Subject: 5 m optical links for SFP+ ports

Hello,

We fit out server halls and link switches and servers in neighbouring racks. Copper leads are too stiff and thick for our cable trays. We want an active optical cable: a fibre cord with an SFP+ plug fixed to each end, at least 5 m long, carrying 10.3125 Gb/s each way. We need 100,000 cables a year, supplied coiled and tied.

The plugs must suit any SFF-8432 cage and SFF-8431 host connector. From stop to nose the body is 47.5 mm long, 13.55 mm wide and 8.55 mm high. The latch post is 2.65 mm wide, 2.6 mm long and 0.65 mm high, and starts 2.5 mm from the stop. The 20-contact card edge is 9.2 mm wide and 1.0 mm thick. It lies 2.25 mm above the underside and ends 3.2 mm inside the nose. The cage is 14.0 by 8.95 mm inside, and its mouth must be closed against radio leakage.

Our ports sit side by side at 14.25 mm, in two rows. A technician must free one plug with one hand, without tools, while the host runs. Insertion may take 18 N and extraction 12.5 N, with cage latches of up to 7 N. A latched plug must hold 90 N. A 90 N snatch on the cord, straight or sideways, must not reach the fibres. Cabinet doors are close, so the cord must be able to turn away within 90 mm of the port face.

Each port supplies 3.3 V and allows 1 W. There is no airflow through the plug, and its case may run from −10 to 70 °C. The halls are dusty, and nobody will clean the optics.

We are aiming at a factory cost of 18 dollars a cable. A connector manufacturer will build it. Its tools can have one moving side core at most, and its line workers do no hand fitting.

Regards,
Purchasing, network fit-out

---

**1. What the ports and the cord demand**

The standard fixes the front of the plug. My freedom lies inside it and behind the stop. Three loads govern: 90 N along the cord and into the latch post, up to 7 N from the cage's latch tab during release, and 18 N of insertion. At a 14.25 mm pitch, a plug 14.0 mm wide leaves 0.25 mm to its neighbour, so no finger gets between plugs.

Below, x runs forward from the stop and z upward from the latch side.

**2. Where to split the housing**

I use two zinc castings, base and cover, nickel plated. A folded sheet housing would need a separate solid post. Machined shells would cost too much at 200,000 pairs a year. Zinc fills walls of about 0.6 mm, shields the electronics and spreads heat.

The seam lies at z = 5, on the cord's axis. Each shell then holds half of the round boot seat and half of the anchor seat, both open along the tool's pull. A seam at the board's top, z = 3.25, would make the cover wrap past the boot's widest diameter and need side cores.

The nose stays whole in the base. The cover's sloped tongue reaches 1 mm under its roof, and two M1.6 screws close the rear. Each screw has 3.4 mm of thread, over two diameters.

**3. Getting light into the fibres once, not twice**

Packaged lasers and receivers, at about 5.4 mm diameter each, would fill most of the 11.9 mm room and need two alignments a plug. I put bare dies on the board under one moulded polycarbonate lens block, so one alignment serves both directions. This serves the cost aim.

- A 45° facet turns the light. At an index of 1.57 the critical angle is 39.6°, so the facet reflects without a coating.
- The lenslets have a 0.3 mm radius and focus at 0.3 / 0.57 = 0.53 mm, where dies and fibre ends lie.
- An MT ferrule sits on two 0.698 mm pegs. A spring clip presses it home with an estimated 5 N, which shuts the gap before the fibres against dust, with no glue in the light.

**4. Releasing a plug that fingers cannot reach**

A hinged bail needs room to swing and a finger between the rows. I choose a nylon loop tab that is pulled straight back. Its grip is 14 mm wide and runs from 41 to 54 mm behind the stop.

The tab is moulded on a 0.25 mm stainless slider with two prongs beside the post. Over 2.5 mm of stroke, 25° ramps in the base drive the prongs outward. After 0.24 mm of free travel, the lift is 2.26 × tan 25° = 1.05 mm. The prongs start 0.05 mm inside the underside, so they end 1.0 mm proud, 0.35 mm past the post. At 20° only about 0.1 mm would remain.

The slider bends, so it needs no pivot. It bends over 12.5 mm, from the leaf's root to the curls, and the lift alone gives 3 × 193,000 × 0.25 × 1.05 / (2 × 12.5²) = about 490 MPa. The cage tab adds to this; I estimate under 650 MPa in all, against a yield near 965 MPa.

Two springs return the tab. Each has a rate of about 0.52 N/mm, so the pair gives 1.5 N at rest and 4 N when pulled. Pins on the tab then meet the pocket's wall, and further pull draws out the plug.

The pocket must be open below for casting and assembly. A 0.2 mm stainless sleeve closes it, hides the screws and brings the rear block to 14.0 mm wide.

**5. Keeping a snatch off the fibres**

The pull runs through aramid yarn, crimp ring, zinc anchor, shells and post. The anchor's 5 mm square flange also stops twisting. The post's root is about 4.7 mm², so 90 N shears it at 19 MPa.

A sideways 90 N at the spigot's end bends the stem to about 170 MPa at its last barb groove: 90 × 6.25 / 3.34. Die-cast zinc yields near 220 MPa, but this leaves out the groove's notch effect. The spigot lies inside the jacket and takes the crimp, so the fibres stay free to slide. A slack bow before the ferrule takes up play.

**6. Heat and radio noise**

The chip gives off 0.35 W. A 4 × 4 mm silicone pad, squeezed from 2.0 to 1.65 mm, carries it to the cover: 0.00165 / (3 × 0.000016) = 34 K/W, or about 12 K. The cover passes it to the cage.

A stainless collar with 18 sprung fingers closes the cage mouth, apart from a 5.4 mm gap for the latch. It measures 14.55 mm over the side fingers, so each side is pressed in 0.275 mm by a 14.0 mm cage.

**7. Making the pieces**

- Base, cover: zinc die casting, with draft and pockets open along the pull; only the base's two screw holes are tapped.
- Anchor: zinc die casting over one tapered pin.
- Sleeve, collar, slider, clip: stamped 301 strip, with bends of about four thicknesses or more.
- Tab: PA6 moulded over the slider, locked through two holes.
- Boot: TPE over one stepped pin, with slots open along the pull.
- Lens block: precision moulding; one slide forms pegs and front lenslets together, so they stay true to each other.
- Board: four-layer FR4, 1.0 mm, with two staggered notches so that it fits one way only. Its small parts, among them the memory that a host reads, are not drawn.
- Crimp ring: sawn copper tube. Springs: coiled stainless wire. Pad and labels: die-cut.
- Bought: chips, dies, MT ferrules, cord, screws, straps.

**8. Putting it together**

1. Solder the board; glue and wire the dies; align and glue the lens block.
2. Thread tabs, boots and rings on the cord. Pass the fibres through the anchors, finish the ferrules, set the slack and crimp.
3. Push on each ferrule, snap its clip over and lay the pad on the chip.
4. Lay board, anchor and boot in the base together, card edge first.
5. Hook in the cover and screw it down, which crushes four small ribs on the board.
6. Fit the springs and drop the tab's shoe into its pocket.
7. Slide the sleeve over the nose, press in its lances and spot-weld its seam.
8. Spring on the collar. Program, test, label, coil and strap.

**9. Check against the brief**

- Cage and connector sizes: met nominally. The 14.0 mm sleeve leaves 0.25 mm between neighbours, which has to cover the tolerances of both; their sum is still to be worked out.
- Length of 5 m, coiled and tied: met; the cord is cut at 5.0 to 5.5 m and held by four straps.
- 10.3125 Gb/s and radio leakage: to be tested.
- One-handed release without tools: met by the tab, whose 2.5 mm pull brings the prongs 0.35 mm past the post. Plugging and unplugging on a live host: to be tested.
- Insertion, 18 N: to be tested. In the tightest cage the fingers alone may drag with nearly 10 N, and some may yield slightly on first use: a 14.0 mm cage already gives 3 × 193,000 × 0.18 × 0.275 / (2 × 3.7²) = about 1,050 MPa, against 965. The fingers must be longer, and the drag of cage latch and contacts added in, before release.
- Extraction, 12.5 N: missed at the worst case. With dry metal and a 7 N cage latch, I estimate 14.7 N at the end of the stroke. I keep the 25° ramps for a short stroke and a sure lift, so before release the slider's bare prongs need a bonded dry lubricant that takes at least 14.7 − 12.5 = 2.2 N off the pull. The model still lacks this lubricant. Its friction and wear have to be tested, together with the collar's drag on the way out.
- Latch, 90 N: met at the post, with 19 MPa against a shear strength of about 210 MPa; the complete plug is to be tested.
- Cord snatch, 90 N: to be tested, above all the crimp and the sideways case, once the stem's notch stress is worked out.
- Cord turning within 90 mm: met. Boot 47 + bend radius 30 + half the cord 1.5 = 78.5 mm.
- Port power, 1 W: met, with 0.35 + 0.09 + 0.015 = 0.455 W for chips and laser in a budget of 0.6 W a plug. Case temperature: to be tested; the laser's own rise needs a sum first.
- Dust: the gaps over the dies and before the fibres are closed, but the facet's outer face lies open inside a shell without a gasket. It needs a cap, which isn't in the model yet; to be tested.
- One side core a tool, no hand fitting: met; anchor, boot and lens block need one each.
- Cost, 18 dollars: not costed; parts and tools must be priced before release. Cast shells, the single lens alignment and snap or crimp joints serve it.
- Volume, 100,000 a year: all tooled processes suit it.

design.py (build123d, millimetres) builds the pieces and their assembly, and ends with product, the parts list, where each made piece names the folder of its shop programs. Its other words: bodies: what moves as one, the first standing still; joins: how the copies of a body hold; joints: a tree, each at 0 in the pose drawn; flexible: thin and springy; stops: copies that meet at the end of a range; followers: pushed along until they touch; springs: their two ends; cables: drawn only; order: each copy with the way it comes from, and how far; show: about six seconds of the product at work; set: formed after fitting; in_place: wound, tied or threaded where it sits; limbs: a latch, tab or flap that bends as part of its piece; yearly: how many are made in a year; spec: the ratings, loads, sizes and flows of such a product; tools: tool points with their payload.

FILE: design.py
"""SFP+ active optical cable, 10 Gb/s, 5 m: two like plugs on a coiled fibre cord."""
from math import cos, radians, sin, tan

from build123d import *


# A plug's frame: x from its stop toward the nose, z from its latch side toward its cover.
# Shell: the SFP module face of SFF-8432
BODY_W, BODY_H, BODY_L, EDGE_R = 13.55, 8.55, 47.5, 0.2
OPEN_X, OPEN_W, OPEN_BEVEL = 37.1, 12.05, 0.7
POST_X, POST_L, POST_W, POST_H, POST_TIP_W, POST_LAND = 2.5, 2.6, 2.65, 0.65, 1, 0.8
HEAD_L, HEAD_Z0, HEAD_Z1, HEAD_R = 10, -0.8, 9.2, 0.8  # corners as round as the sleeve's spring strip bends
LEAD_L, LEAD_H = 0.4, 0.25  # lead-ins for the sleeve
NECK_L, NECK_STEP, NECK_R = 8, 0.2, 0.75
NECK_W = BODY_W - 2 * NECK_STEP
NOSE_X, NOSE_BEVEL_L, NOSE_BEVEL_H, ROOF_Z = 39.5, 3.5, 0.9, 7
SEAM = 5  # also the height of the cord and the fibres
DRAFT, CORE_DRAFT, PLAY, FIT = 1, 2, 0.05, 0.1
LABEL_X, LABEL_L, LABEL_W, LABEL_R, LABEL_T, LABEL_SINK, LABEL_RIM = 22.5, 25, 10, 0.8, 0.1, 0.15, 0.4
ROOM_X, ROOM_W, ROOM_Z, LEDGE_W, WALL, INNER_R = -1.5, 11.9, 3.3, 10.3, 0.85, 0.4
FIBRE_WAY_W, FIBRE_WAY_H, TRACE_GAP = 3.6, 3, 0.35
HOOK_L, HOOK_ROOT, HOOK_W, HOOK_T = 1, 2, 8, 0.7
CRUSH_X, CRUSH_L, CRUSH = [12, 34], 0.5, 0.04
SCREW_X, SCREW_Y, SCREW_Z, SCREW_D, SCREW_L, SEAT_D = -3.8, 4.7, 7.6, 1.6, 6, 3.5

# Release
SLIDER_T, SLIDER_Z, SLIDER_R, SLIDER_CORNER = 0.25, 0.05, 1, 0.2
SLIDER_TOP = SLIDER_Z + SLIDER_T
TRACK_Z = SLIDER_TOP + FIT
FORK_W, FORK_GAP, FORK_X, CURL_X, SIDE_PLAY = 5.1, 2.8, 2.1, 6, 0.12
STROKE, RAMP_ANGLE, CURL_ANGLE = 2.5, 25, 240  # pulled, the prongs stand 1 proud, past the post's 0.65
CURL_R = SLIDER_R + SLIDER_T
CURL_Z = SLIDER_Z + CURL_R
LEAF_X0, LEAF_X1, LEAF_W, LEAF_GAP, FLARE_L = -6.5, -0.5, 2.4, 0.15, 1.5  # the slider bends from the leaf's root to the curls
TAIL_X0, TAIL_X1, TAIL_W, KEY_HOLES, KEY_HOLE_D = -15, -11, 5.5, [(-13, -1.3), (-13, 1.3)], 1.5
SHOE_W, SHOE_TOP, SHOE_R, WING_X0, WING_X1, WING_W = 4.7, 1, 0.5, -3.4, -0.9, 8.6
SPRING_D, SPRING_WIRE, SPRING_L, SPRING_FREE, SPRING_Y, PIN_D = 1.8, 0.22, 5.8, 7.2, 3.4, 1.2  # the pair gives 1.5 N at rest and 4 N pulled
SPRING_X, SPRING_Z = WING_X0 - SPRING_L, SLIDER_Z + SLIDER_T / 2

# Pull tab
TAB_T, TAB_BEND_R, TAB_FLARE_R, TAB_END_R, WINDOW_R, TAB_EDGE_R = 1.5, 8, 20, 2.5, 1.2, 0.4
TAB_END_X, GRIP_X, GRIP_Z, GRIP_W, LOOP_X, ROOT_X = -54, -41, 8.5, 14, -30, -19
TAB_SIDE = [(-HEAD_L, 0), (ROOT_X, 0), (LOOP_X - 1, GRIP_Z), (TAB_END_X, GRIP_Z)]  # x, z of its middle
TAB_PLAN = [(-HEAD_L - SHOE_R, 5.3), (ROOT_X, 5.6), (LOOP_X, GRIP_W / 2), (TAB_END_X, GRIP_W / 2)]  # x, half width
TAB_WINDOW = [(ROOT_X, 3.8), (LOOP_X, 5.4), (GRIP_X, 5.4)]  # x, half width
GROOVES, GROOVE_PITCH, GROOVE_W, GROOVE_L, GROOVE_DEPTH = 7, 1.4, 0.8, 10, 0.25

# Sleeve and EMI collar
SLEEVE_T, SLEEVE_R, SLEEVE_HOOK, NOTCH_L, NOTCH_W, NOTCH_R = 0.2, HEAD_R, 1.7, 3, 5.4, 0.4
SLEEVE_Y, SLEEVE_Z0, SLEEVE_Z1 = (BODY_W + PLAY + SLEEVE_T) / 2, HEAD_Z0 - SLEEVE_T / 2, HEAD_Z1 + PLAY + SLEEVE_T / 2
LANCE_X, LANCE_Y, LANCE_Z, LANCE_L, LANCE_W, LANCE_SLOT, LANCE_IN = -7.8, 4.8, 7.2, 1.8, 1, 0.3, 0.45
COLLAR_T, COLLAR_R, COLLAR_GAP = 0.18, NECK_R, 5.4
COLLAR_Y, COLLAR_Z0, COLLAR_Z1 = (NECK_W + COLLAR_T) / 2, NECK_STEP - COLLAR_T / 2, BODY_H - NECK_STEP + COLLAR_T / 2
SIDE_BOW, TOP_BOW = [[(NECK_L - 0.1, 0), (knee, 0), (0.7, rise), (0.15, rise - 0.04)] for knee, rise in ((3.6, 0.52), (4.1, 0.48))]
FINGER_ROOT, FINGER_W, FINGER_PITCH, SIDE_FINGERS, FOOT_FINGERS = 4.4, 1.4, 1.65, 4, 2  # about 6 N a side in a cage of 14 x 8.95
TOP_FINGERS, TOP_FINGER_W, TOP_PITCH = 6, 1, 2.1  # together as stiff as the four feet
FOOT_FINGER_Y = (COLLAR_GAP + FINGER_W + FINGER_PITCH) / 2

# Board: the 20-pad card edge of SFF-8431
BOARD_X1, BOARD_Z, BOARD_T, TONGUE_W, CARD_BEVEL = 44.3, 2.25, 1, 9.2, 0.3
BOARD_TOP = BOARD_Z + BOARD_T
BOARD_X0, BOARD_W, BOARD_R, TONGUE_X = 9.5, 11.4, 0.5, 36
KEYS, KEY_D = [(31, BOARD_W / 2), (14, -BOARD_W / 2)], 1.2  # staggered, so that the board fits one way only
CHIP_X, CHIP_W, CHIP_H = 21.5, 4, 0.9
PAD_T, PAD_R, PAD_SQUEEZE, PAD_RIM = 2, 0.5, 0.35, 0.6

# Optics: the MT ferrule face of IEC 61754-5, with its first and last fibre holes used
MT_L, MT_W, MT_H, MT_PIN_D, MT_PIN_PITCH, MT_FLANGE, FIBRE_Y = 8, 6.4, 2.5, 0.7, 4.6, (2, 7, 3), 1.375
LENS_X, LENS_L, LENS_W, LENS_H, PEG_L, PEG_D, MIRROR_W = 11.5, 5.7, 7, 3.25, 1.5, 0.698, 4.2  # the pegs are MT guide pins
LENSLET_R, LENSLET_H, INDEX = 0.3, 0.1, 1.57
AIR_GAP = LENSLET_R / (INDEX - 1) + LENSLET_H  # dies and fibre ends lie in the lenslets' focus
DIE_X, DIE_W, DIE_T, AMP_X, AMP_L, AMP_W = 13.7, 0.3, 0.2, 15.05, 1, 0.9
# Bond lands (x, y from the die's middle). The amplifier's are input, diode bias, supply, the two outputs and ground
ANODE_LAND, AMP_LANDS, BOND_D = (0.5, -0.15), [(-0.85, 0.15), (-0.85, 0.6), (0, 0.85), (0.85, 0.2), (0.85, -0.2), (0, -0.85)], 0.025
HOLLOW_X0, HOLLOW_X1, HOLLOW_W, HOLLOW_H, RECESS_W, RECESS_H = 12.6, 16.4, 5.2, DIE_T + AIR_GAP, 3.7, 0.9
CLIP_T, CLIP_R, CLIP_W, CLIP_SLOT, CLIP_Z, CLIP_LEAN, CLIP_LIP = 0.2, 0.8, 7, 3.4, 7.3, 1.1, 0.8
CATCH, CATCH_Z = 0.3, 6  # the lens block's ledge under which the clip snaps

# Cord end
CORD_D = 3
BOOT_D, BOOT_TAPER_X, BOOT_TIP_D, BOOT_TIP_X, BOOT_TIP_BEVEL = 6.6, -22, 4.6, -47, 0.3
SLOT_X, SLOT_PITCH, SLOT_W, SLOTS, BRIDGE = -27, 3, 0.7, 6, 1.6
LIP_X, LIP_D, BOOT_NECK_D = -9.1, 6.4, 5.6
FLANGE_X0, FLANGE_X1, FLANGE_W, ANCHOR_NECK_D = -6.6, -5.2, 5, 4
STEM_X0, STEM_X1, STEM_D, BARBS, BARB_PITCH, BARB_H = -12.5, -8, 3.6, 3, 1, 0.15
SPIGOT_X, SPIGOT_D = -16, 2.5  # goes inside the jacket, so that the crimp leaves the fibres free to slide
ANCHOR_BORE = [(SPIGOT_X, 1.2), (STEM_X1, 1.7), (FLANGE_X1, 3)]
RING_L, RING_D, RING_TAIL_D, RING_STEP, TUBE_D, TUBE_WALL = STEM_X1 - SPIGOT_X, 4.35, 3.85, 1, 4.6, 0.35
FIBRE_D, FIBRE_BOW = 0.25, 0.6

COIL_R, COIL_START, LAY_R = 51.5, 49, 6.6
WINDING = [(0, LAY_R, -15), (10.3, LAY_R, 294), (10.6, LAY_R / 2, 298), (16.1, LAY_R / 2, -32), (16.3, LAY_R, -36), (16.4, LAY_R, -33)]  # turns, radius and angle in the bundle
STRAP_ANGLES, STRAP_W, STRAP_T, LAP_START, LAP_END, LAP_TAIL = [51, 123, 194, 316], 10, 0.8, 125, 15, 4
BUNDLE_R = LAY_R + CORD_D / 2
COIL_Z = BUNDLE_R + STRAP_T
LYING = Pos(0, 0, SLEEVE_Z1 + SLEEVE_T / 2) * Rot(180, 0, 0)
ROLL = 50
ROLLED_Z = TAB_EDGE_R + (GRIP_W / 2 - TAB_EDGE_R) * sin(radians(ROLL)) - (SLEEVE_Z1 + SLEEVE_T / 2 - GRIP_Z - TAB_T / 2 + TAB_EDGE_R) * cos(radians(ROLL))
PLUGS = [Pos(101.5, -20.5, 0) * Rot(0, 0, -52.5) * LYING, Pos(-7.5, -90.5, ROLLED_Z) * Rot(0, 0, -43.5) * Rot(-ROLL, 0, 0) * LYING]


def drafted(x0, x1, width, z0, z1, angle=CORE_DRAFT, y=0, r=0, end_r=0):
    """A boss or pocket that has its full size at z0 and narrows toward z1."""
    with BuildPart() as block:
        with BuildSketch():
            RectangleRounded(x1 - x0, width, r) if r else Rectangle(x1 - x0, width)
        extrude(amount=abs(z1 - z0))
        draft(block.faces().filter_by(Plane.XY, reverse=True), Plane.XY, angle)
        if end_r:
            fillet(block.faces().sort_by(Axis.Z)[-1].edges(), end_r)
    return Pos((x0 + x1) / 2, y, z0) * Rot(0 if z1 > z0 else 180, 0, 0) * block.part


def strip(path, thickness, radius):
    """The section of a bent strip about its middle line; radius is the inner one."""
    points = [Vector(p) for p in path]
    normals = [(b - a).normalized().rotate(Axis.Z, 90) for a, b in zip(points, points[1:])]
    corners = list(zip([normals[0], *normals], [*normals, normals[-1]]))
    with BuildSketch() as section:
        with BuildLine():
            left, right = [FilletPolyline([p + (m + n) * (side * thickness / 2 / (1 + m.dot(n))) for p, (m, n) in zip(points, corners)],
                                          radius=[radius + thickness * (side * m.cross(n).Z < 0) for m, n in corners[1:-1]]) for side in (1, -1)]
            Line(left @ 0, right @ 0)
            Line(left @ 1, right @ 1)
        make_face()
    return section.sketch


def turned(profile, z=SEAM):
    """A solid about the cord's axis, from points (x, diameter)."""
    with BuildPart() as solid:
        with BuildSketch(Plane.XY.offset(z)):
            Polygon((profile[0][0], 0), *[(x, d / 2) for x, d in profile], (profile[-1][0], 0), align=None)
        revolve(axis=Axis((0, 0, z), (1, 0, 0)))
    return solid.part


def both_sides(points):
    return [*points, *[(x, -y) for x, y in reversed(points)]]


def lean(z):
    """How far a drafted face has drawn in at the height z."""
    return abs(z - SEAM) * tan(radians(DRAFT))


def ramp_x(z):
    """Where the release ramp has the height z; at rest it just clears the curls."""
    return CURL_X + (z - CURL_Z) / tan(radians(RAMP_ANGLE)) - (CURL_R + FIT) / sin(radians(RAMP_ANGLE))


def row(count, pitch):
    return [(k - (count - 1) / 2) * pitch for k in range(count)]


def shell():
    """Base and cover as one: head, neck and body, and the seats that they share."""
    with BuildPart() as form:
        for x0, x1, width, z0, z1, r in ((-HEAD_L, 0, BODY_W, HEAD_Z0, HEAD_Z1, HEAD_R), (0, NECK_L, NECK_W, NECK_STEP, BODY_H - NECK_STEP, NECK_R),
                                         (NECK_L, BODY_L, BODY_W, 0, BODY_H, EDGE_R)):
            with BuildSketch(Plane.YZ.offset(x0)) as section:
                half = [(width / 2 - lean(z), z) for z in (z0, SEAM, z1)]
                Polygon(*half, *[(-y, z) for y, z in reversed(half)], align=None)
                fillet([v for v in section.vertices() if abs(v.Y - SEAM) > 1], r)
            extrude(amount=x1 - x0)
        # Draft on both ends, and the lead-ins of head and nose
        with BuildSketch(Plane.XZ):
            bevel_x, low, high = BODY_L - NOSE_BEVEL_L, NOSE_BEVEL_H, BODY_H - NOSE_BEVEL_H
            Polygon((-HEAD_L, SEAM), (lean(HEAD_Z0) - HEAD_L, HEAD_Z0), (-LEAD_L, HEAD_Z0), (LEAD_L, HEAD_Z0 + 2 * LEAD_H), (bevel_x, HEAD_Z0), (bevel_x, 0),
                    (BODY_L - lean(low), low), (BODY_L, SEAM), (BODY_L - lean(high), high),
                    (bevel_x, BODY_H), (bevel_x, HEAD_Z1), (LEAD_L, HEAD_Z1 - 2 * LEAD_H), (-LEAD_L, HEAD_Z1), (lean(HEAD_Z1) - HEAD_L, HEAD_Z1), align=None)
        extrude(amount=BODY_W, both=True, mode=Mode.INTERSECT)
        for z, sunk in ((0, LABEL_SINK), (BODY_H, BODY_H - LABEL_SINK)):
            add(drafted(LABEL_X - LABEL_L / 2 - LABEL_RIM, LABEL_X + LABEL_L / 2 + LABEL_RIM, LABEL_W + 2 * LABEL_RIM, z, sunk, 20, r=LABEL_R + LABEL_RIM), mode=Mode.SUBTRACT)
        # Seats of boot and anchor, and the way for the fibres
        lip, neck = LIP_D + 2 * PLAY, ANCHOR_NECK_D + 2 * FIT
        add(turned([(-HEAD_L - 1, BOOT_NECK_D), (LIP_X - 2 * PLAY, BOOT_NECK_D), (LIP_X - PLAY, lip), (STEM_X1 + PLAY, lip), (STEM_X1 + 3 * PLAY, neck), (FLANGE_X0 + 0.5, neck)]), mode=Mode.SUBTRACT)
        for way in (-1, 1):
            add(drafted(FLANGE_X0 - FIT, FLANGE_X1 + FIT, FLANGE_W + 2 * FIT, SEAM, SEAM + way * (FLANGE_W / 2 + FIT)), mode=Mode.SUBTRACT)
            add(drafted(FLANGE_X1 - 0.5, ROOM_X + 0.5, FIBRE_WAY_W, SEAM, SEAM + way * FIBRE_WAY_H / 2), mode=Mode.SUBTRACT)
    return form.part


def make_base(tapped=True):
    with BuildPart() as base:
        add(shell())
        with BuildSketch(Plane.XZ):
            Polygon((-HEAD_L - 1, SEAM), (NOSE_X, SEAM), (NOSE_X + lean(HEAD_Z1 + 1), HEAD_Z1 + 1), (-HEAD_L - 1, HEAD_Z1 + 1), align=None)
        extrude(amount=BODY_W, both=True, mode=Mode.SUBTRACT)
        # The opening for the host's connector, with its bevelled edge
        add(drafted(OPEN_X, BODY_L + 1, OPEN_W, 0, ROOF_Z, DRAFT), mode=Mode.SUBTRACT)
        with BuildSketch(Plane.XZ):
            with Locations((OPEN_X + FIT, 0)):
                RegularPolygon(OPEN_BEVEL + FIT, 4)
        extrude(amount=OPEN_W / 2 - PLAY, both=True, mode=Mode.SUBTRACT)
        # Rooms for ferrule and board, with the board's ledges and keys
        add(drafted(ROOM_X, BOARD_X0 + 1, ROOM_W, SEAM, ROOM_Z, r=0.7, end_r=INNER_R), mode=Mode.SUBTRACT)
        add(drafted(BOARD_X0 - 0.4, OPEN_X + 0.5, ROOM_W, SEAM, BOARD_Z), mode=Mode.SUBTRACT)
        add(drafted(BOARD_X0 + 0.3, OPEN_X - WALL, LEDGE_W, BOARD_Z, WALL, r=0.7, end_r=INNER_R), mode=Mode.SUBTRACT)
        add(drafted(TONGUE_X - 1, OPEN_X + 1, TONGUE_W, BOARD_Z, BOARD_Z - TRACE_GAP), mode=Mode.SUBTRACT)
        with BuildSketch(Plane.XY.offset(BOARD_Z)):
            with Locations(*KEYS):
                Circle(KEY_D / 2)
        extrude(amount=BOARD_T - 2 * PLAY, taper=CORE_DRAFT)
        # The shoe's mouth, the pocket for its wings and springs, and the prongs' channel
        side, roof = 2 * (SIDE_PLAY + PLAY), SHOE_TOP + FIT + PLAY
        add(drafted(-HEAD_L - 1, WING_X0, SHOE_W + side, HEAD_Z0, roof), mode=Mode.SUBTRACT)
        add(drafted(SPRING_X - PLAY, WING_X1 + FIT, WING_W + side, HEAD_Z0, roof, r=0.2), mode=Mode.SUBTRACT)
        add(drafted(WING_X0, POST_X + POST_L - 0.3, FORK_W + 2 * SIDE_PLAY + PLAY, HEAD_Z0, TRACK_Z), mode=Mode.SUBTRACT)
        for way in (-1, 1):
            # A relief where the tap comes out, clear of the wing, and a lance's pocket
            relief = SCREW_D / 2 + 0.3
            add(drafted(SCREW_X - relief, SCREW_X + relief, 2 * relief, HEAD_Z0, SCREW_Z - SCREW_L - FIT, y=way * SCREW_Y, r=INNER_R), mode=Mode.SUBTRACT)
            add(drafted(LANCE_X - LANCE_L / 2 - FIT, LANCE_X + LANCE_L / 2 + LANCE_SLOT, LANCE_W + LANCE_SLOT, HEAD_Z0, HEAD_Z0 + LANCE_IN + SLEEVE_T, y=way * LANCE_Y), mode=Mode.SUBTRACT)
            # The ramp down which a prong's curl rides out against the cage's latch tab
            with BuildSketch(Plane.XZ.offset(way * (FORK_W + FORK_GAP) / 4)):
                top, end = CURL_Z + CURL_R + FIT, CURL_X + CURL_R + 2 * FIT
                Polygon((ramp_x(TRACK_Z), HEAD_Z0), (end + FIT, HEAD_Z0), (end, top), (ramp_x(top), top), (ramp_x(TRACK_Z), TRACK_Z), align=None)
            extrude(amount=(FORK_W - FORK_GAP) / 4 + SIDE_PLAY, both=True, mode=Mode.SUBTRACT)
        # The latch post: upright toward the stop, a lead-in of 25 degrees toward the nose
        with BuildPart():
            with BuildSketch(Plane.XZ):
                Polygon((POST_X, -POST_H), (POST_X + POST_LAND, -POST_H), (POST_X + POST_L, NECK_STEP), (POST_X + POST_L, TRACK_Z), (POST_X, TRACK_Z), align=None)
            extrude(amount=POST_W, both=True)
            with BuildSketch():
                Polygon(*both_sides([(POST_X, -POST_W / 2), (POST_X + POST_L, -POST_TIP_W / 2)]), align=None)
            extrude(amount=2 * POST_H, both=True, mode=Mode.INTERSECT)
        if tapped:
            with Locations(*[(SCREW_X, way * SCREW_Y, SEAM) for way in (-1, 1)]):
                Hole(SCREW_D / 2, SEAM - SHOE_TOP)
    return base.part

def make_cover():
    front, rail_z, ceiling, pad_z = NOSE_X - FIT, BOARD_TOP + FIT + PLAY, BODY_H - WALL, BOARD_TOP + CHIP_H + PAD_T - PAD_SQUEEZE
    with BuildPart() as cover:
        add(shell())
        with BuildSketch(Plane.XZ):
            Polygon((-HEAD_L - 1, SEAM), (front, SEAM), (front - lean(HEAD_Z1 + 1), HEAD_Z1 + 1), (-HEAD_L - 1, HEAD_Z1 + 1), align=None)
        extrude(amount=BODY_W, both=True, mode=Mode.INTERSECT)
        # Rails that lap the seam, joined by a baffle; the screws crush their ribs on the board's edges
        add(drafted(ROOM_X + 1, OPEN_X, ROOM_W - 3 * PLAY, SEAM, rail_z, r=INNER_R))
        add(drafted(ROOM_X, OPEN_X - WALL, LEDGE_W, rail_z, ceiling, r=0.7, end_r=INNER_R), mode=Mode.SUBTRACT)
        add(drafted(TONGUE_X - 1, OPEN_X + 1, TONGUE_W, rail_z, rail_z + TRACE_GAP), mode=Mode.SUBTRACT)
        for x in CRUSH_X:
            for way in (-1, 1):
                add(drafted(x - CRUSH_L / 2, x + CRUSH_L / 2, CRUSH_L, rail_z, BOARD_TOP - CRUSH, 45, y=way * (LEDGE_W + ROOM_W - 3 * PLAY) / 4))
        # Behind the board the rails end above the rounded corners of the base's floor
        add(drafted(ROOM_X, BOARD_X0, BODY_W, rail_z, ROOM_Z + INNER_R), mode=Mode.SUBTRACT)
        # The boss that presses the thermal pad, with a rim round it
        seat, boss = CHIP_W / 2 + 0.2, CHIP_W / 2 + 1
        add(drafted(CHIP_X - boss, CHIP_X + boss, 2 * boss, ceiling, pad_z - PAD_RIM, r=2 * PAD_R))
        fillet(cover.edges(Select.LAST).filter_by_position(Axis.Z, ceiling - PLAY, ceiling + PLAY), INNER_R)
        add(drafted(CHIP_X - seat, CHIP_X + seat, 2 * seat, pad_z - PAD_RIM, pad_z, 5, r=PAD_R, end_r=0.3), mode=Mode.SUBTRACT)
        # Room for the host's connector, and the tongue whose slope draws the cover down under the nose's roof
        add(drafted(OPEN_X, NOSE_X + 1, ROOM_W, SEAM, ROOF_Z), mode=Mode.SUBTRACT)
        add(drafted(NOSE_X - HOOK_ROOT, NOSE_X + HOOK_L, HOOK_W, ROOF_Z, ROOF_Z - FIT - HOOK_T, 10, r=0.5))
        with BuildSketch(Plane.XZ):
            Polygon((NOSE_X + HOOK_L / 3, ROOF_Z), (NOSE_X + HOOK_L + FIT, ROOF_Z - 2 * FIT), (NOSE_X + HOOK_L + FIT, ROOF_Z), align=None)
        extrude(amount=HOOK_W, both=True, mode=Mode.SUBTRACT)
        # Screw seats and lance pockets, open to the sides under the sleeve
        for way in (-1, 1):
            add(drafted(SCREW_X - SEAT_D / 2, SCREW_X + SEAT_D / 2, 2 * SEAT_D, HEAD_Z1, SCREW_Z, y=way * (SCREW_Y + SEAT_D / 2), r=SEAT_D / 2 - PLAY), mode=Mode.SUBTRACT)
            add(drafted(LANCE_X - LANCE_L / 2 - LANCE_SLOT, LANCE_X + LANCE_L / 2 + FIT, 2 * (LANCE_IN + SLEEVE_T), HEAD_Z1, LANCE_Z - LANCE_W / 2 - LANCE_SLOT, y=way * BODY_W / 2), mode=Mode.SUBTRACT)
        with BuildSketch(Plane.XY.offset(SEAM)):
            with GridLocations(0, 2 * SCREW_Y, 1, 2):
                with Locations((SCREW_X, 0)):
                    Circle(SCREW_D / 2 + 0.2)
        extrude(amount=SCREW_Z - SEAM, taper=CORE_DRAFT, mode=Mode.SUBTRACT)
    return cover.part


# The sleeve's ends meet beside one corner of the cover; it springs over the head, and the seam is then spot-welded
SLEEVE_PATH = [(SLEEVE_Y - SLEEVE_HOOK, SLEEVE_Z1), (SLEEVE_Y, SLEEVE_Z1), (SLEEVE_Y, SLEEVE_Z0), (-SLEEVE_Y, SLEEVE_Z0), (-SLEEVE_Y, SLEEVE_Z1),
               (SLEEVE_Y - SLEEVE_HOOK - PLAY, SLEEVE_Z1)]
# Each lance's plane: x toward its tip, z inward. Those below point back and those on the sides forward, so the sleeve is held both ways.
LANCES = [*[Plane((LANCE_X, way * LANCE_Y, SLEEVE_Z0), (-1, 0, 0), (0, 0, 1)) for way in (-1, 1)],
          *[Plane((LANCE_X, way * SLEEVE_Y, LANCE_Z), (1, 0, 0), (0, -way, 0)) for way in (-1, 1)]]


def make_sleeve(pressed=True):
    with BuildPart() as sleeve:
        with BuildSketch(Plane.YZ):
            add(strip(SLEEVE_PATH, SLEEVE_T, SLEEVE_R))
        extrude(amount=-HEAD_L)
        with BuildSketch(Plane.XY.offset(SLEEVE_Z0)):
            RectangleRounded(2 * NOTCH_L, NOTCH_W, NOTCH_R)
        extrude(amount=SLEEVE_T, both=True, mode=Mode.SUBTRACT)
        for plane in LANCES:
            with BuildSketch(plane):
                with Locations((LANCE_SLOT / 2, 0)):
                    Rectangle(LANCE_L + LANCE_SLOT, LANCE_W + 2 * LANCE_SLOT)
            extrude(amount=SLEEVE_T, both=True, mode=Mode.SUBTRACT)
            with BuildSketch(Plane(plane.origin, plane.x_dir, -plane.y_dir)):
                root = -LANCE_L / 2
                add(strip([(root, 0), (root + 0.2, 0), (-root - 0.05, LANCE_IN)], SLEEVE_T, SLEEVE_R)) if pressed else Rectangle(LANCE_L, SLEEVE_T)
            extrude(amount=LANCE_W / 2, both=True)
    return sleeve.part


COLLAR_PATH = [(COLLAR_GAP / 2, COLLAR_Z0), (COLLAR_Y, COLLAR_Z0), (COLLAR_Y, COLLAR_Z1), (-COLLAR_Y, COLLAR_Z1), (-COLLAR_Y, COLLAR_Z0), (-COLLAR_GAP / 2, COLLAR_Z0)]


def make_collar():
    """Sprung over the neck from the cover's side; its feet hook under the base."""
    def finger(bow, width):
        return extrude(Plane.XZ * strip([(FINGER_ROOT, 0), *bow[1:]], COLLAR_T, COLLAR_R), width / 2, both=True)

    top, side, foot = finger(TOP_BOW, TOP_FINGER_W), finger(SIDE_BOW, FINGER_W), finger(TOP_BOW, FINGER_W)
    with BuildPart() as collar:
        with BuildSketch(Plane.YZ.offset(FINGER_ROOT)):
            add(strip(COLLAR_PATH, COLLAR_T, COLLAR_R))
        extrude(amount=SIDE_BOW[0][0] - FINGER_ROOT)
        with Locations(*[Pos(0, y, COLLAR_Z1) for y in row(TOP_FINGERS, TOP_PITCH)]):
            add(top)
        with Locations(*[Pos(0, way * COLLAR_Y, BODY_H / 2 + z) * Rot(-90 * way, 0, 0) for way in (-1, 1) for z in row(SIDE_FINGERS, FINGER_PITCH)]):
            add(side)
        with Locations(*[Pos(0, way * FOOT_FINGER_Y + y, COLLAR_Z0) * Rot(180, 0, 0) for way in (-1, 1) for y in row(FOOT_FINGERS, FINGER_PITCH)]):
            add(foot)
    return collar.part


def slider_plan(tip_x):
    """Half the slider's outline: tail, leaf and a prong."""
    return [(TAIL_X0, TAIL_W / 2), (TAIL_X1, TAIL_W / 2), (TAIL_X1, LEAF_W / 2), (LEAF_X1, LEAF_W / 2), (LEAF_X1 + FLARE_L, FORK_W / 2),
            (tip_x, FORK_W / 2), (tip_x, FORK_GAP / 2), (FORK_X, FORK_GAP / 2)]


def make_slider():
    """Each prong ends in a curl, which the ramp drives out against the cage's latch tab."""
    with BuildPart() as slider:
        with BuildSketch(Plane.XZ):
            with BuildLine():
                flat = Line((TAIL_X0, SLIDER_Z), (CURL_X, SLIDER_Z))
                outer, inner = [CenterArc((CURL_X, CURL_Z), r, -90, CURL_ANGLE) for r in (CURL_R, SLIDER_R)]
                Line(outer @ 1, inner @ 1)
                Polyline(inner @ 0, (TAIL_X0, SLIDER_TOP), flat @ 0)
            make_face()
        extrude(amount=TAIL_W, both=True)
        with BuildSketch() as plan:
            Polygon(*reversed(both_sides(slider_plan(BODY_L))), align=None)
            fillet(plan.vertices(), SLIDER_CORNER)
            with Locations(*KEY_HOLES):
                Circle(KEY_HOLE_D / 2, mode=Mode.SUBTRACT)
        extrude(amount=BODY_H, both=True, mode=Mode.INTERSECT)
    return slider.part


def shoe_relief():
    """The room under the shoe in which the leaf bends, and the room for the cage's latch tab."""
    with BuildPart() as relief:
        for x, width in ((LEAF_X0, LEAF_W + 2 * LEAF_GAP), (-NOTCH_L, NOTCH_W)):
            add(drafted(x, 0, width + 2 * PLAY, HEAD_Z0, SLIDER_TOP))
    return relief.part


def make_tab(on_slider=True):
    with BuildPart() as tab:
        with BuildSketch(Plane.XZ):
            add(strip(TAB_SIDE, TAB_T, TAB_BEND_R))
        extrude(amount=GRIP_W, both=True)
        with BuildSketch() as plan:
            Polygon(*both_sides(TAB_PLAN), align=None)
            fillet(plan.vertices().group_by(Axis.X)[0], TAB_END_R)
            fillet(plan.vertices().filter_by_position(Axis.X, LOOP_X, ROOT_X), TAB_FLARE_R)
            with BuildSketch(mode=Mode.SUBTRACT) as window:
                Polygon(*both_sides(TAB_WINDOW), align=None)
                fillet(window.vertices().group_by(Axis.X)[1], TAB_FLARE_R)
                fillet(window.vertices().group_by(Axis.X)[0] + window.vertices().group_by(Axis.X)[-1], WINDOW_R)
        extrude(amount=2 * GRIP_Z, both=True, mode=Mode.INTERSECT)
        skins = [face for face in tab.faces() if abs(face.normal_at().Z) > 0.5]
        fillet([edge for face in skins for edge in face.edges() if sum(edge in other.edges() for other in skins) == 1 and edge.center().X < TAB_PLAN[0][0] - PLAY], TAB_EDGE_R)
        for x in row(GROOVES, GROOVE_PITCH):
            x += (GRIP_X + TAB_END_X) / 2
            add(drafted(x - GROOVE_W / 2, x + GROOVE_W / 2, GROOVE_L, GRIP_Z + TAB_T / 2, GRIP_Z + TAB_T / 2 - GROOVE_DEPTH, 45), mode=Mode.SUBTRACT)
        # The shoe, which runs between base and sleeve with its wings at the far end
        with BuildPart():
            with BuildSketch(Plane.XZ):
                Polygon((TAIL_X0, -TAB_T / 2), (WING_X1 - LEAD_L, -TAB_T / 2), (WING_X1 + LEAD_L, 2 * LEAD_H - TAB_T / 2), (WING_X1 + LEAD_L, SHOE_TOP),
                        (TAIL_X1, SHOE_TOP), (TAIL_X0, TAB_T / 2), align=None)
            extrude(amount=WING_W, both=True)
            with BuildSketch() as shoe:
                root, half = TAB_PLAN[0][0], SHOE_W / 2
                Polygon(*both_sides([(TAIL_X0, -WING_W / 2), (root, -WING_W / 2), (root, -half), (WING_X0, -half), (WING_X0, -WING_W / 2), (WING_X1, -WING_W / 2)]), align=None)
                fillet(shoe.vertices().group_by(Axis.X)[-1], 2 * FIT)
                for x, r in ((root, SHOE_R), (WING_X0, LEAF_GAP)):
                    fillet([v for v in shoe.vertices() if abs(v.X - x) + abs(abs(v.Y) - half) < PLAY], r)
            extrude(amount=TAB_T, both=True, mode=Mode.INTERSECT)
        add(shoe_relief(), mode=Mode.SUBTRACT)
        # A pin carries each spring, and ends the stroke on the pocket's wall
        with GridLocations(0, 2 * SPRING_Y, 1, 2):
            add(turned([(SPRING_X + STROKE, PIN_D - 0.3), (SPRING_X + STROKE + 0.3, PIN_D), (WING_X0, PIN_D)], SPRING_Z))
        if on_slider:
            add(make_slider(), mode=Mode.SUBTRACT)
    return tab.part


def make_spring():
    with BuildPart() as spring:
        with BuildSketch():
            Circle(SPRING_D / 2)
            Circle(SPRING_D / 2 - SPRING_WIRE, mode=Mode.SUBTRACT)
        extrude(amount=SPRING_L)
    return spring.part


def make_screw():
    # ISO 7045 M1.6
    with BuildPart() as screw:
        Cylinder(1.6, 1.3, align=(Align.CENTER, Align.CENTER, Align.MIN))
        fillet(screw.edges().sort_by(Axis.Z)[-1], 0.7)
        Cylinder(SCREW_D / 2, SCREW_L, align=(Align.CENTER, Align.CENTER, Align.MAX))
        with BuildSketch(Plane.XY.offset(1.3)):
            Rectangle(1.6, 0.35)
            Rectangle(0.35, 1.6)
        extrude(amount=-0.8, mode=Mode.SUBTRACT)
    return screw.part


def board_outline():
    with BuildSketch() as outline:
        Polygon(*both_sides([(BOARD_X0, -BOARD_W / 2), (TONGUE_X, -BOARD_W / 2), (TONGUE_X, -TONGUE_W / 2), (BOARD_X1, -TONGUE_W / 2)]), align=None)
        fillet(outline.vertices(), BOARD_R)
        with Locations(*KEYS):
            Circle(KEY_D / 2 + 2 * PLAY, mode=Mode.SUBTRACT)
    return outline.sketch


def make_board():
    with BuildPart() as board:
        extrude(board_outline(), amount=BOARD_T)
        with BuildSketch(Plane.XZ):
            with Locations((BOARD_X1, 0), (BOARD_X1, BOARD_T)):
                RegularPolygon(CARD_BEVEL, 4)
        extrude(amount=TONGUE_W, both=True, mode=Mode.SUBTRACT)
    return board.part


def make_chip():
    with BuildPart() as chip:
        Box(CHIP_W, CHIP_W, CHIP_H, align=(Align.CENTER, Align.CENTER, Align.MIN))
    return chip.part


def make_die(length, width):
    # A bare die, set in silver adhesive on its land
    with BuildPart() as die:
        Box(length, width, DIE_T, align=(Align.CENTER, Align.CENTER, Align.MIN))
    return die.part


def make_pad():
    # Carries the chip's heat to the cover; drawn before it is squeezed
    with BuildPart() as pad:
        with BuildSketch():
            RectangleRounded(CHIP_W, CHIP_W, PAD_R)
        extrude(amount=PAD_T)
    return pad.part


def make_lens():
    # Turns the light between the dies and the fibres
    top, hollow, sunk = BOARD_TOP + LENS_H, BOARD_TOP + HOLLOW_H, LENSLET_R - LENSLET_H
    with BuildPart() as lens:
        for z in (BOARD_TOP, top):
            add(drafted(LENS_X, LENS_X + LENS_L + CATCH, LENS_W, SEAM, z, 0.5, r=0.25))
        add(drafted(LENS_X + LENS_L, CHIP_X, ROOM_W, BOARD_TOP, CATCH_Z, 0.5, end_r=0.25), mode=Mode.SUBTRACT)
        add(drafted(HOLLOW_X0, HOLLOW_X1, HOLLOW_W, BOARD_TOP, hollow, 5, r=0.6, end_r=INNER_R), mode=Mode.SUBTRACT)
        # The 45 degree mirror, where the dies' axes cross the fibres'
        with BuildSketch(Plane.XZ):
            Polygon((DIE_X + LENSLET_R, SEAM - LENSLET_R), (DIE_X + 2 * LENSLET_R, top), (DIE_X + SEAM - top, top), align=None)
        extrude(amount=MIRROR_W / 2, both=True, mode=Mode.SUBTRACT)
        # The recess before the fibres, which the ferrule's face shuts against dust
        add(Pos(LENS_X, 0, SEAM) * Rot(0, 90, 0) * drafted(-RECESS_H / 2, RECESS_H / 2, RECESS_W, 0, AIR_GAP, 5, r=0.3, end_r=0.15), mode=Mode.SUBTRACT)
        # A lenslet before each fibre and over each die, and the ferrule's pegs
        for way in (-1, 1):
            with Locations((LENS_X + AIR_GAP + sunk, way * FIBRE_Y, SEAM), (DIE_X, way * FIBRE_Y, hollow + sunk)):
                Sphere(LENSLET_R)
            with Locations((0, way * MT_PIN_PITCH / 2, 0)):
                add(turned([(LENS_X - PEG_L, MT_PIN_D / 2), (LENS_X - PEG_L + 0.3, PEG_D), (LENS_X + FIT, PEG_D)]))
    return lens.part


def make_ferrule():
    # MT ferrule, its end face at x = 0
    with BuildPart() as ferrule:
        Box(MT_L, MT_W, MT_H, align=(Align.MAX, Align.CENTER, Align.CENTER))
        with Locations((-MT_L, 0, 0)):
            Box(*MT_FLANGE, align=(Align.MIN, Align.CENTER, Align.CENTER))
        with BuildSketch(Plane.YZ):
            with GridLocations(MT_PIN_PITCH, 0, 2, 1):
                Circle(MT_PIN_D / 2)
        extrude(amount=-MT_L, mode=Mode.SUBTRACT)
    return ferrule.part


def clip_leg(x, way):
    """From the clip's back, in to the face at x on the fibres' axis, and out again at 45 degrees as a lead-in."""
    x, z = x + way * (CLIP_T / 2 - 0.16), SEAM - CLIP_T  # the bend's corner, beyond its crest
    return [(x + way * CLIP_LEAN, CLIP_Z), (x, z), (x + way * CLIP_LIP, z - CLIP_LIP)]


CLIP_PATH = [*reversed(clip_leg(LENS_X - MT_L, -1)), *clip_leg(LENS_X + LENS_L, 1)]


def make_clip():
    # Springs the ferrule against the lens block with about 5 N; its rear leg straddles the fibres
    with BuildPart() as clip:
        with BuildSketch(Plane.XZ):
            add(strip(CLIP_PATH, CLIP_T, CLIP_R))
        extrude(amount=CLIP_W / 2, both=True)
        with BuildSketch(Plane.XY.offset(CLIP_Z)):
            with Locations((LENS_X - MT_L, 0)):
                RectangleRounded(CLIP_SLOT, CLIP_SLOT, INNER_R)
        extrude(amount=CLIP_Z, both=True, mode=Mode.SUBTRACT)
    return clip.part


def make_anchor():
    # Takes the cord's pull into the shells
    with BuildPart() as anchor:
        barbs = [(STEM_X0 + 0.7 + k * BARB_PITCH + dx, d) for k in range(BARBS) for dx, d in ((0, STEM_D), (0.05, STEM_D - 2 * BARB_H), (0.6, STEM_D))]
        add(turned([(SPIGOT_X, SPIGOT_D), (STEM_X0 - RING_STEP, SPIGOT_D + 0.15), (STEM_X0, STEM_D - 0.2), (STEM_X0 + 0.3, STEM_D), *barbs,
                    (STEM_X1, STEM_D), (STEM_X1 + 0.5, ANCHOR_NECK_D), (FLANGE_X0 + 0.5, ANCHOR_NECK_D)]))
        for way in (-1, 1):
            add(drafted(FLANGE_X0, FLANGE_X1, FLANGE_W, SEAM, SEAM + way * FLANGE_W / 2, r=0.3))
        add(turned(ANCHOR_BORE), mode=Mode.SUBTRACT)
    return anchor.part


def make_ring():
    # As crimped: in front on yarn and stem, behind on jacket and spigot
    step = STEM_X0 - STEM_X1
    with BuildPart() as ring:
        for tail, d, mode in ((RING_TAIL_D, RING_D, Mode.ADD), (CORD_D, STEM_D, Mode.SUBTRACT)):
            add(turned([(-RING_L, tail), (step - RING_STEP, tail), (step, d), (0, d)], 0), mode=mode)
    return ring.part


BOOT_BORE = [(BOOT_TIP_X, CORD_D), (SPIGOT_X - 1.5, CORD_D + 0.4), (SPIGOT_X - 0.2, RING_TAIL_D), (STEM_X0 - RING_STEP, RING_TAIL_D + 0.05), (STEM_X0, RING_D), (STEM_X1, RING_D + 0.1)]


def make_boot():
    with BuildPart() as boot:
        add(turned([(BOOT_TIP_X, BOOT_TIP_D - 2 * BOOT_TIP_BEVEL), (BOOT_TIP_X + 2 * BOOT_TIP_BEVEL, BOOT_TIP_D), (BOOT_TAPER_X, BOOT_D), (-HEAD_L, BOOT_D),
                    (-HEAD_L, BOOT_NECK_D), (LIP_X, BOOT_NECK_D), (LIP_X, LIP_D), (STEM_X1, LIP_D)]))
        add(turned(BOOT_BORE), mode=Mode.SUBTRACT)
        # Pairs of slots, each a quarter turn from the last
        for k in range(SLOTS):
            with Locations(Pos(SLOT_X - k * SLOT_PITCH, 0, SEAM) * Rot(90 * k, 0, 0)):
                with GridLocations(0, BOOT_D + BRIDGE, 1, 2):
                    Box(SLOT_W, BOOT_D, BOOT_D, mode=Mode.SUBTRACT)
    return boot.part


def make_label():
    with BuildPart() as label:
        with BuildSketch():
            RectangleRounded(LABEL_L, LABEL_W, LABEL_R)
        extrude(amount=LABEL_T)
    return label.part

def on_plug(place, x, y, z):
    return (place * Pos(x, y, z)).position


def along_plug(place, x, y, z):
    return on_plug(place, x, y, z) - place.position


def in_coil(turns):
    """The cord's middle after so many turns: ten round the bundle's outside, six within."""
    a, b = next(((a, b) for a, b in zip(WINDING, WINDING[1:]) if turns <= b[0]), WINDING[-2:])
    r, lay = (u + (v - u) * (turns - a[0]) / (b[0] - a[0]) for u, v in zip(a[1:], b[1:]))
    return Vector(COIL_R + r * cos(radians(lay)), 0, COIL_Z + r * sin(radians(lay))).rotate(Axis.Z, COIL_START + 360 * turns)


def cord_route():
    """From the first plug's anchor round the coil to the second's: places and directions."""
    (first, first_boot), (last, last_boot) = [[on_plug(place, x, 0, SEAM) for x in (SPIGOT_X, BOOT_TIP_X)] for place in PLUGS]
    coil = [(in_coil(k / 10), in_coil(k / 10 + 0.02) - in_coil(k / 10 - 0.02)) for k in range(round(10 * WINDING[-1][0]) + 1)]
    route = [(first, first_boot - first), (first_boot, first_boot - first), *coil, (last_boot, last - last_boot), (last, last - last_boot)]
    return [["frame", at, way.normalized()] for at, way in route]


def fibre_route(place, way):
    """Out of the jacket, loose through the anchor, and in a slack bow to the ferrule."""
    return [["frame", on_plug(place, x, way * y, z), along_plug(place, 1, way * slope, 0)]
            for x, y, z, slope in ((SPIGOT_X, 0.15, SEAM, 0), (FLANGE_X0, FIBRE_Y / 2, SEAM + FIBRE_BOW, 0.1), (LENS_X - MT_L, FIBRE_Y, SEAM, 0))]


def bond_route(place, x, y, land, start):
    """From the die at x, y over to its land: aluminium wire, wedge-bonded, which holds on the board's ENIG."""
    u, v = land
    return [["frame", on_plug(place, x + u * k, y + v * k, BOARD_TOP + z), along_plug(place, u, v, rise)] for k, z, rise in ((start, DIE_T, 0.6), (1, 0, -0.6))]


def make_strap():
    """Once round the bundle, with its end lapped over the top."""
    with BuildPart() as strap:
        with BuildSketch(Plane.XZ):
            Circle(BUNDLE_R + STRAP_T)
            with BuildLine():
                lap = BUNDLE_R + 2 * STRAP_T
                arc = CenterArc((0, 0), lap, LAP_START, LAP_END - LAP_START)
                end = PolarLine(arc @ 1, LAP_TAIL, direction=arc % 1)
                inner = PolarLine(end @ 1, STRAP_T, LAP_END + 180)
                Polyline(inner @ 1, (arc @ 1) * ((lap - STRAP_T) / lap), (0, 0), arc @ 0)
            make_face()
            Circle(BUNDLE_R, mode=Mode.SUBTRACT)
        extrude(amount=STRAP_W / 2, both=True)
    return strap.part


if __name__ == "__main__":
    base, cover, sleeve, collar, slider, tab = make_base(), make_cover(), make_sleeve(), make_collar(), make_slider(), make_tab()
    spring, screw, board, lens, ferrule = make_spring(), make_screw(), make_board(), make_lens(), make_ferrule()
    anchor, ring, boot, label, strap = make_anchor(), make_ring(), make_boot(), make_label(), make_strap()
    chip, pad, clip, diode, amplifier = make_chip(), make_pad(), make_clip(), make_die(DIE_W, DIE_W), make_die(AMP_L, AMP_W)
    assembly = Compound(children=[
        *[place * base for place in PLUGS],  # Base shell
        *[place * cover for place in PLUGS],  # Cover
        *[place * sleeve for place in PLUGS],  # Sleeve
        *[place * collar for place in PLUGS],  # EMI spring collar
        *[place * slider for place in PLUGS],  # Latch slider
        *[place * tab for place in PLUGS],  # Pull tab
        *[place * Pos(SPRING_X, way * SPRING_Y, SPRING_Z) * Rot(0, 90, 0) * spring for place in PLUGS for way in (-1, 1)],  # Return spring
        *[place * Pos(SCREW_X, way * SCREW_Y, SCREW_Z) * screw for place in PLUGS for way in (-1, 1)],  # Cover screw
        *[place * Pos(0, 0, BOARD_Z) * board for place in PLUGS],  # Circuit board
        *[place * Pos(CHIP_X, 0, BOARD_TOP) * chip for place in PLUGS],  # Transceiver chip
        *[place * Pos(CHIP_X, 0, BOARD_TOP + CHIP_H) * pad for place in PLUGS],  # Thermal pad
        *[place * Pos(DIE_X, FIBRE_Y, BOARD_TOP) * diode for place in PLUGS],  # Laser die
        *[place * Pos(DIE_X, -FIBRE_Y, BOARD_TOP) * diode for place in PLUGS],
        *[place * Pos(AMP_X, -FIBRE_Y, BOARD_TOP) * amplifier for place in PLUGS],  # Amplifier die
        *[place * lens for place in PLUGS],  # Lens block
        *[place * Pos(LENS_X, 0, SEAM) * ferrule for place in PLUGS],  # Ferrule
        *[place * clip for place in PLUGS],  # Ferrule clip
        *[place * anchor for place in PLUGS],  # Anchor
        *[place * Pos(STEM_X1, 0, SEAM) * ring for place in PLUGS],  # Crimp ring
        *[place * boot for place in PLUGS],  # Boot
        *[place * Pos(LABEL_X, 0, BODY_H - LABEL_SINK) * label for place in PLUGS],  # Type label
        PLUGS[0] * Pos(LABEL_X, 0, LABEL_SINK - LABEL_T) * label,  # Stock label-1
        *[Rot(0, 0, angle) * Pos(COIL_R, 0, COIL_Z) * strap for angle in STRAP_ANGLES],  # Strap
    ])

ENDS = list(enumerate(PLUGS, 1))
DIES = ["Laser die", "Photodiode die", "Amplifier die"]
BONDS = [*[(DIE_X, way * FIBRE_Y, ANODE_LAND, 0.2) for way in (-1, 1)], *[(AMP_X, -FIBRE_Y, land, 0.45) for land in AMP_LANDS]]
STRAPS = [f"Strap-{k + 1}" for k in range(len(STRAP_ANGLES))]


def plug_steps(n, place):
    """How one plug is built on its end of the cord."""
    def put(name, *way, travel=10):
        return {"put": [name if name[-1].isdigit() else f"{name}-{n}"], "from": along_plug(place, *way), "travel": travel}

    def path(*moves):
        return [along_plug(place, *move) for move in moves]

    # The tab is moulded on the slider, and both hang on the cord before its end is made up
    return [
        {"group": f"release {n}", "steps": [{"put": [f"Latch slider-{n}"]}, put("Pull tab", -1, 0, 0),
                                            *[put(f"Return spring-{2 * n - k}", -1, 0, 0, travel=4) for k in (1, 0)]]},
        {"group": f"cord end {n}", "steps": [{"put": [f"Anchor-{n}"]}, put("Crimp ring", -1, 0, 0), put("Boot", -1, 0, 0)]},
        # Dies are placed by the board's fiducials; the lens block is aligned by machine for best light, on a test ferrule, and glued there
        {"group": f"engine {n}", "steps": [{"put": [f"Circuit board-{n}"]}, *[put(name, 0, 0, 1) for name in ("Transceiver chip", *DIES, "Lens block")],
                                           put("Ferrule", -1, 0, 0), put("Ferrule clip", 0, 0, 1), put("Thermal pad", 0, 0, 1)]},
        {"put": [f"Base shell-{n}"]},
        # Linked by the fibres, these two go in together, card edge first
        {"put": [f"@engine {n}", f"@cord end {n}"], "turn": {"at": on_plug(place, BOARD_X1, 0, BOARD_Z), "axis": along_plug(place, 0, 1, 0), "angle": 5},
         "path": path((-4.9, 0, 0), (0, 0, 10))},
        {"put": [f"Cover-{n}"], "turn": {"at": on_plug(place, NOSE_X, 0, ROOF_Z), "axis": along_plug(place, 0, 1, 0), "angle": 6}, "path": path((-1.3, 0, 0), (0, 0, 10))},
        *[put(f"Cover screw-{2 * n - k}", 0, 0, 1) for k in (1, 0)],
        # The springs go against their pocket's wall first; drawn back, the wings drop in, and the preload keeps them there
        {"put": [f"@release {n}"], "turn": {"at": on_plug(place, BOOT_TIP_X, 0, SEAM), "axis": along_plug(place, 0, 1, 0), "angle": 4}, "path": path((-55, 0, 0))},
        put("Sleeve", 1, 0, 0, travel=60), {"put": [f"EMI spring collar-{n}"], "in_place": "opened"}, put("Type label", 0, 0, 1)]


product = {
    "name": "SFP+ active optical cable, 10 Gb/s, 5 m",
    "yearly": 100000,
    "pieces": {
        "Base shell": {"folder": "base_shell", "material": "zinc", "finish": "nickel",
                       "threads": [{"male": False, "d": SCREW_D, "pitch": 0.35, "from": [SCREW_X, way * SCREW_Y, SEAM], "to": [SCREW_X, way * SCREW_Y, SCREW_Z - SCREW_L - FIT]} for way in (-1, 1)]},
        "Cover": {"folder": "cover", "material": "zinc", "finish": "nickel"},
        "Sleeve": {"folder": "sleeve", "material": "stainless spring steel 301", "finish": "stainless steel", "set": True},
        "EMI spring collar": {"folder": "collar", "material": "stainless spring steel 301", "finish": "stainless steel", "flexible": True},
        "Latch slider": {"folder": "slider", "material": "stainless spring steel 301", "finish": "stainless steel"},
        "Pull tab": {"folder": "pull_tab", "material": "PA6 V0", "finish": "black plastic", "flexible": True},
        "Return spring": {"folder": "spring", "material": "stainless steel 304", "finish": "stainless steel"},
        "Cover screw": {"bought": "ISO7045 M1.6x6"},
        "Circuit board": {"folder": "board", "material": "FR4", "finish": "green"},
        "Transceiver chip": {"bought": "10 Gb/s VCSEL driver and limiting amplifier, QFN-24 4 x 4, 3.3 V 0.35 W", "finish": "black plastic", "material": "bakelite", "grams": 0.04},
        "Laser die": {"bought": "10 Gb/s VCSEL die, 850 nm, 0.3 x 0.3, 2 V 0.015 W", "finish": "gold", "material": "gallium arsenide", "grams": 0.0001},
        "Photodiode die": {"bought": "10 Gb/s PIN photodiode die, 850 nm, 0.3 x 0.3", "finish": "gold", "material": "gallium arsenide", "grams": 0.0001},
        "Amplifier die": {"bought": "10 Gb/s transimpedance amplifier die, 1 x 0.9, 3.3 V 0.09 W", "finish": "dark grey plastic", "material": "silicon", "grams": 0.0004},
        "Thermal pad": {"folder": "thermal_pad", "material": "silicone", "finish": "grey rubber"},  # soft and ceramic-filled, 3 W/m K
        "Lens block": {"folder": "lens_block", "material": "PC", "finish": "clear"},  # optical grade; one slide forms pegs and lenslets, which it sets to each other within 0.005
        "Ferrule": {"bought": "MT ferrule, multimode", "finish": "black plastic", "material": "PPS-GF40", "grams": 0.25},
        "Ferrule clip": {"folder": "ferrule_clip", "material": "stainless spring steel 301", "finish": "stainless steel", "flexible": True},
        "Anchor": {"folder": "anchor", "material": "zinc", "finish": "nickel"},
        "Crimp ring": {"folder": "crimp_ring", "material": "copper", "finish": "copper", "set": True},
        "Boot": {"folder": "boot", "material": "TPE", "finish": "#26262a rubber"},
        "Type label": {"folder": "label", "material": "PET", "finish": "white plastic"},
        "Stock label": {"folder": "label", "material": "PET", "finish": "#eee81c plastic"},
        "Strap": {"bought": "hook-and-loop cable tie, 10 wide", "finish": "black fabric", "material": "fabric", "grams": 0.3},
    },
    "bodies": {"frame": ["Base shell-1"], **{f"slider {n}": [f"Latch slider-{n}", f"Pull tab-{n}"] for n, _ in ENDS}},
    "joins": [*[[f"{a}-{n}", f"{b}-{n}", how] for n, _ in ENDS for a, b, how in (
        ("Pull tab", "Latch slider", "overmould"), ("Sleeve", "Base shell", "stake"), ("Sleeve", "Cover", "stake"),
        ("Transceiver chip", "Circuit board", "solder"), *[(die, "Circuit board", "glue") for die in DIES],
        ("Lens block", "Circuit board", "glue"), ("Ferrule clip", "Lens block", "snap"),
        ("Crimp ring", "Anchor", "crimp"), ("Type label", "Cover", "glue"))],
        ["Stock label-1", "Base shell-1", "glue"]],
    "joints": [{"name": f"pull {n}", "type": "slide", "on": "frame", "moves": f"slider {n}", "at": on_plug(place, WING_X0, 0, SPRING_Z),
                "axis": along_plug(place, -1, 0, 0), "range": [0, STROKE]} for n, place in ENDS],
    "stops": [{"joint": f"pull {n}", "at": at, "between": [f"Pull tab-{n}", f"Base shell-{n}"]} for n, _ in ENDS for at in (0, STROKE)],
    "limbs": [{"name": f"prongs {n}", "of": f"Latch slider-{n}", "box": [[LEAF_X0 + FIT, -WING_W, -1], [BOARD_X0, WING_W, ROOM_Z]],
               "at": on_plug(place, LEAF_X0 + FIT, 0, SLIDER_TOP), "axis": along_plug(place, 0, 1, 0), "range": [0, 5.5]} for n, place in ENDS],
    "followers": [{"joint": f"prongs {n}", "between": [f"prongs {n}", f"Base shell-{n}"], "toward": -1} for n, _ in ENDS],
    "springs": [{"copy": f"Return spring-{2 * n - k}", "from": ["frame", on_plug(place, SPRING_X, y, SPRING_Z)], "to": [f"slider {n}", on_plug(place, WING_X0, y, SPRING_Z)]}
                for n, place in ENDS for k, y in enumerate((SPRING_Y, -SPRING_Y))],
    # The bought cord, 5 to 5.5 m: two bend-insensitive 50/125 fibres, loose in aramid yarn and an LSZH jacket. They run on to the ferrules
    "cables": [{"d": CORD_D, "finish": "#ff7a1e plastic", "through": cord_route()},
               *[{"d": FIBRE_D, "finish": "blue plastic", "through": fibre_route(place, way)} for place in PLUGS for way in (-1, 1)],
               *[{"d": BOND_D, "finish": "aluminium", "through": bond_route(place, *bond)} for place in PLUGS for bond in BONDS]],
    "order": [*[{"group": f"plug {n}", "steps": plug_steps(n, place)} for n, place in ENDS], *[{"put": [f"@plug {n}"], "from": [0, 0, 1], "travel": 20} for n, _ in ENDS],
              {"put": ["Stock label-1"], "from": [0, 0, 1], "travel": 5}, {"put": STRAPS, "in_place": "wound"}],
    "show": [{"move": {f"pull {n}": at}, "seconds": 1.5} for n, _ in ENDS for at in (STROKE, 0)],
    "spec": {"mates": [["Base shell-1", "SFP module"], ["Base shell-2", "SFP module"]],
             "swap": {"pull": along_plug(PLUGS[0], -1, 0, 0), "grip": "Pull tab-1", "release": "pull 1", "tools": False},
             "volts": 3.3, "watts": 1.2, "celsius": [-10, 70],
             # SFF-8432: a cage's latch tab takes up to 7 N, a freed plug comes out with 12.5 N at most, and a latched one holds 90 N
             "work": [{"drive": "pull 1", "by": "finger", "out": "prongs 1", "travel": 4.2, "newtons": 7 * (CURL_X - LEAF_X0)}],
             "loads": [{"joint": "pull 1", "newtons": 12.5}, {"on": "Anchor-1", "newtons": 90, "way": along_plug(PLUGS[0], -1, 0, 0)}]},
}
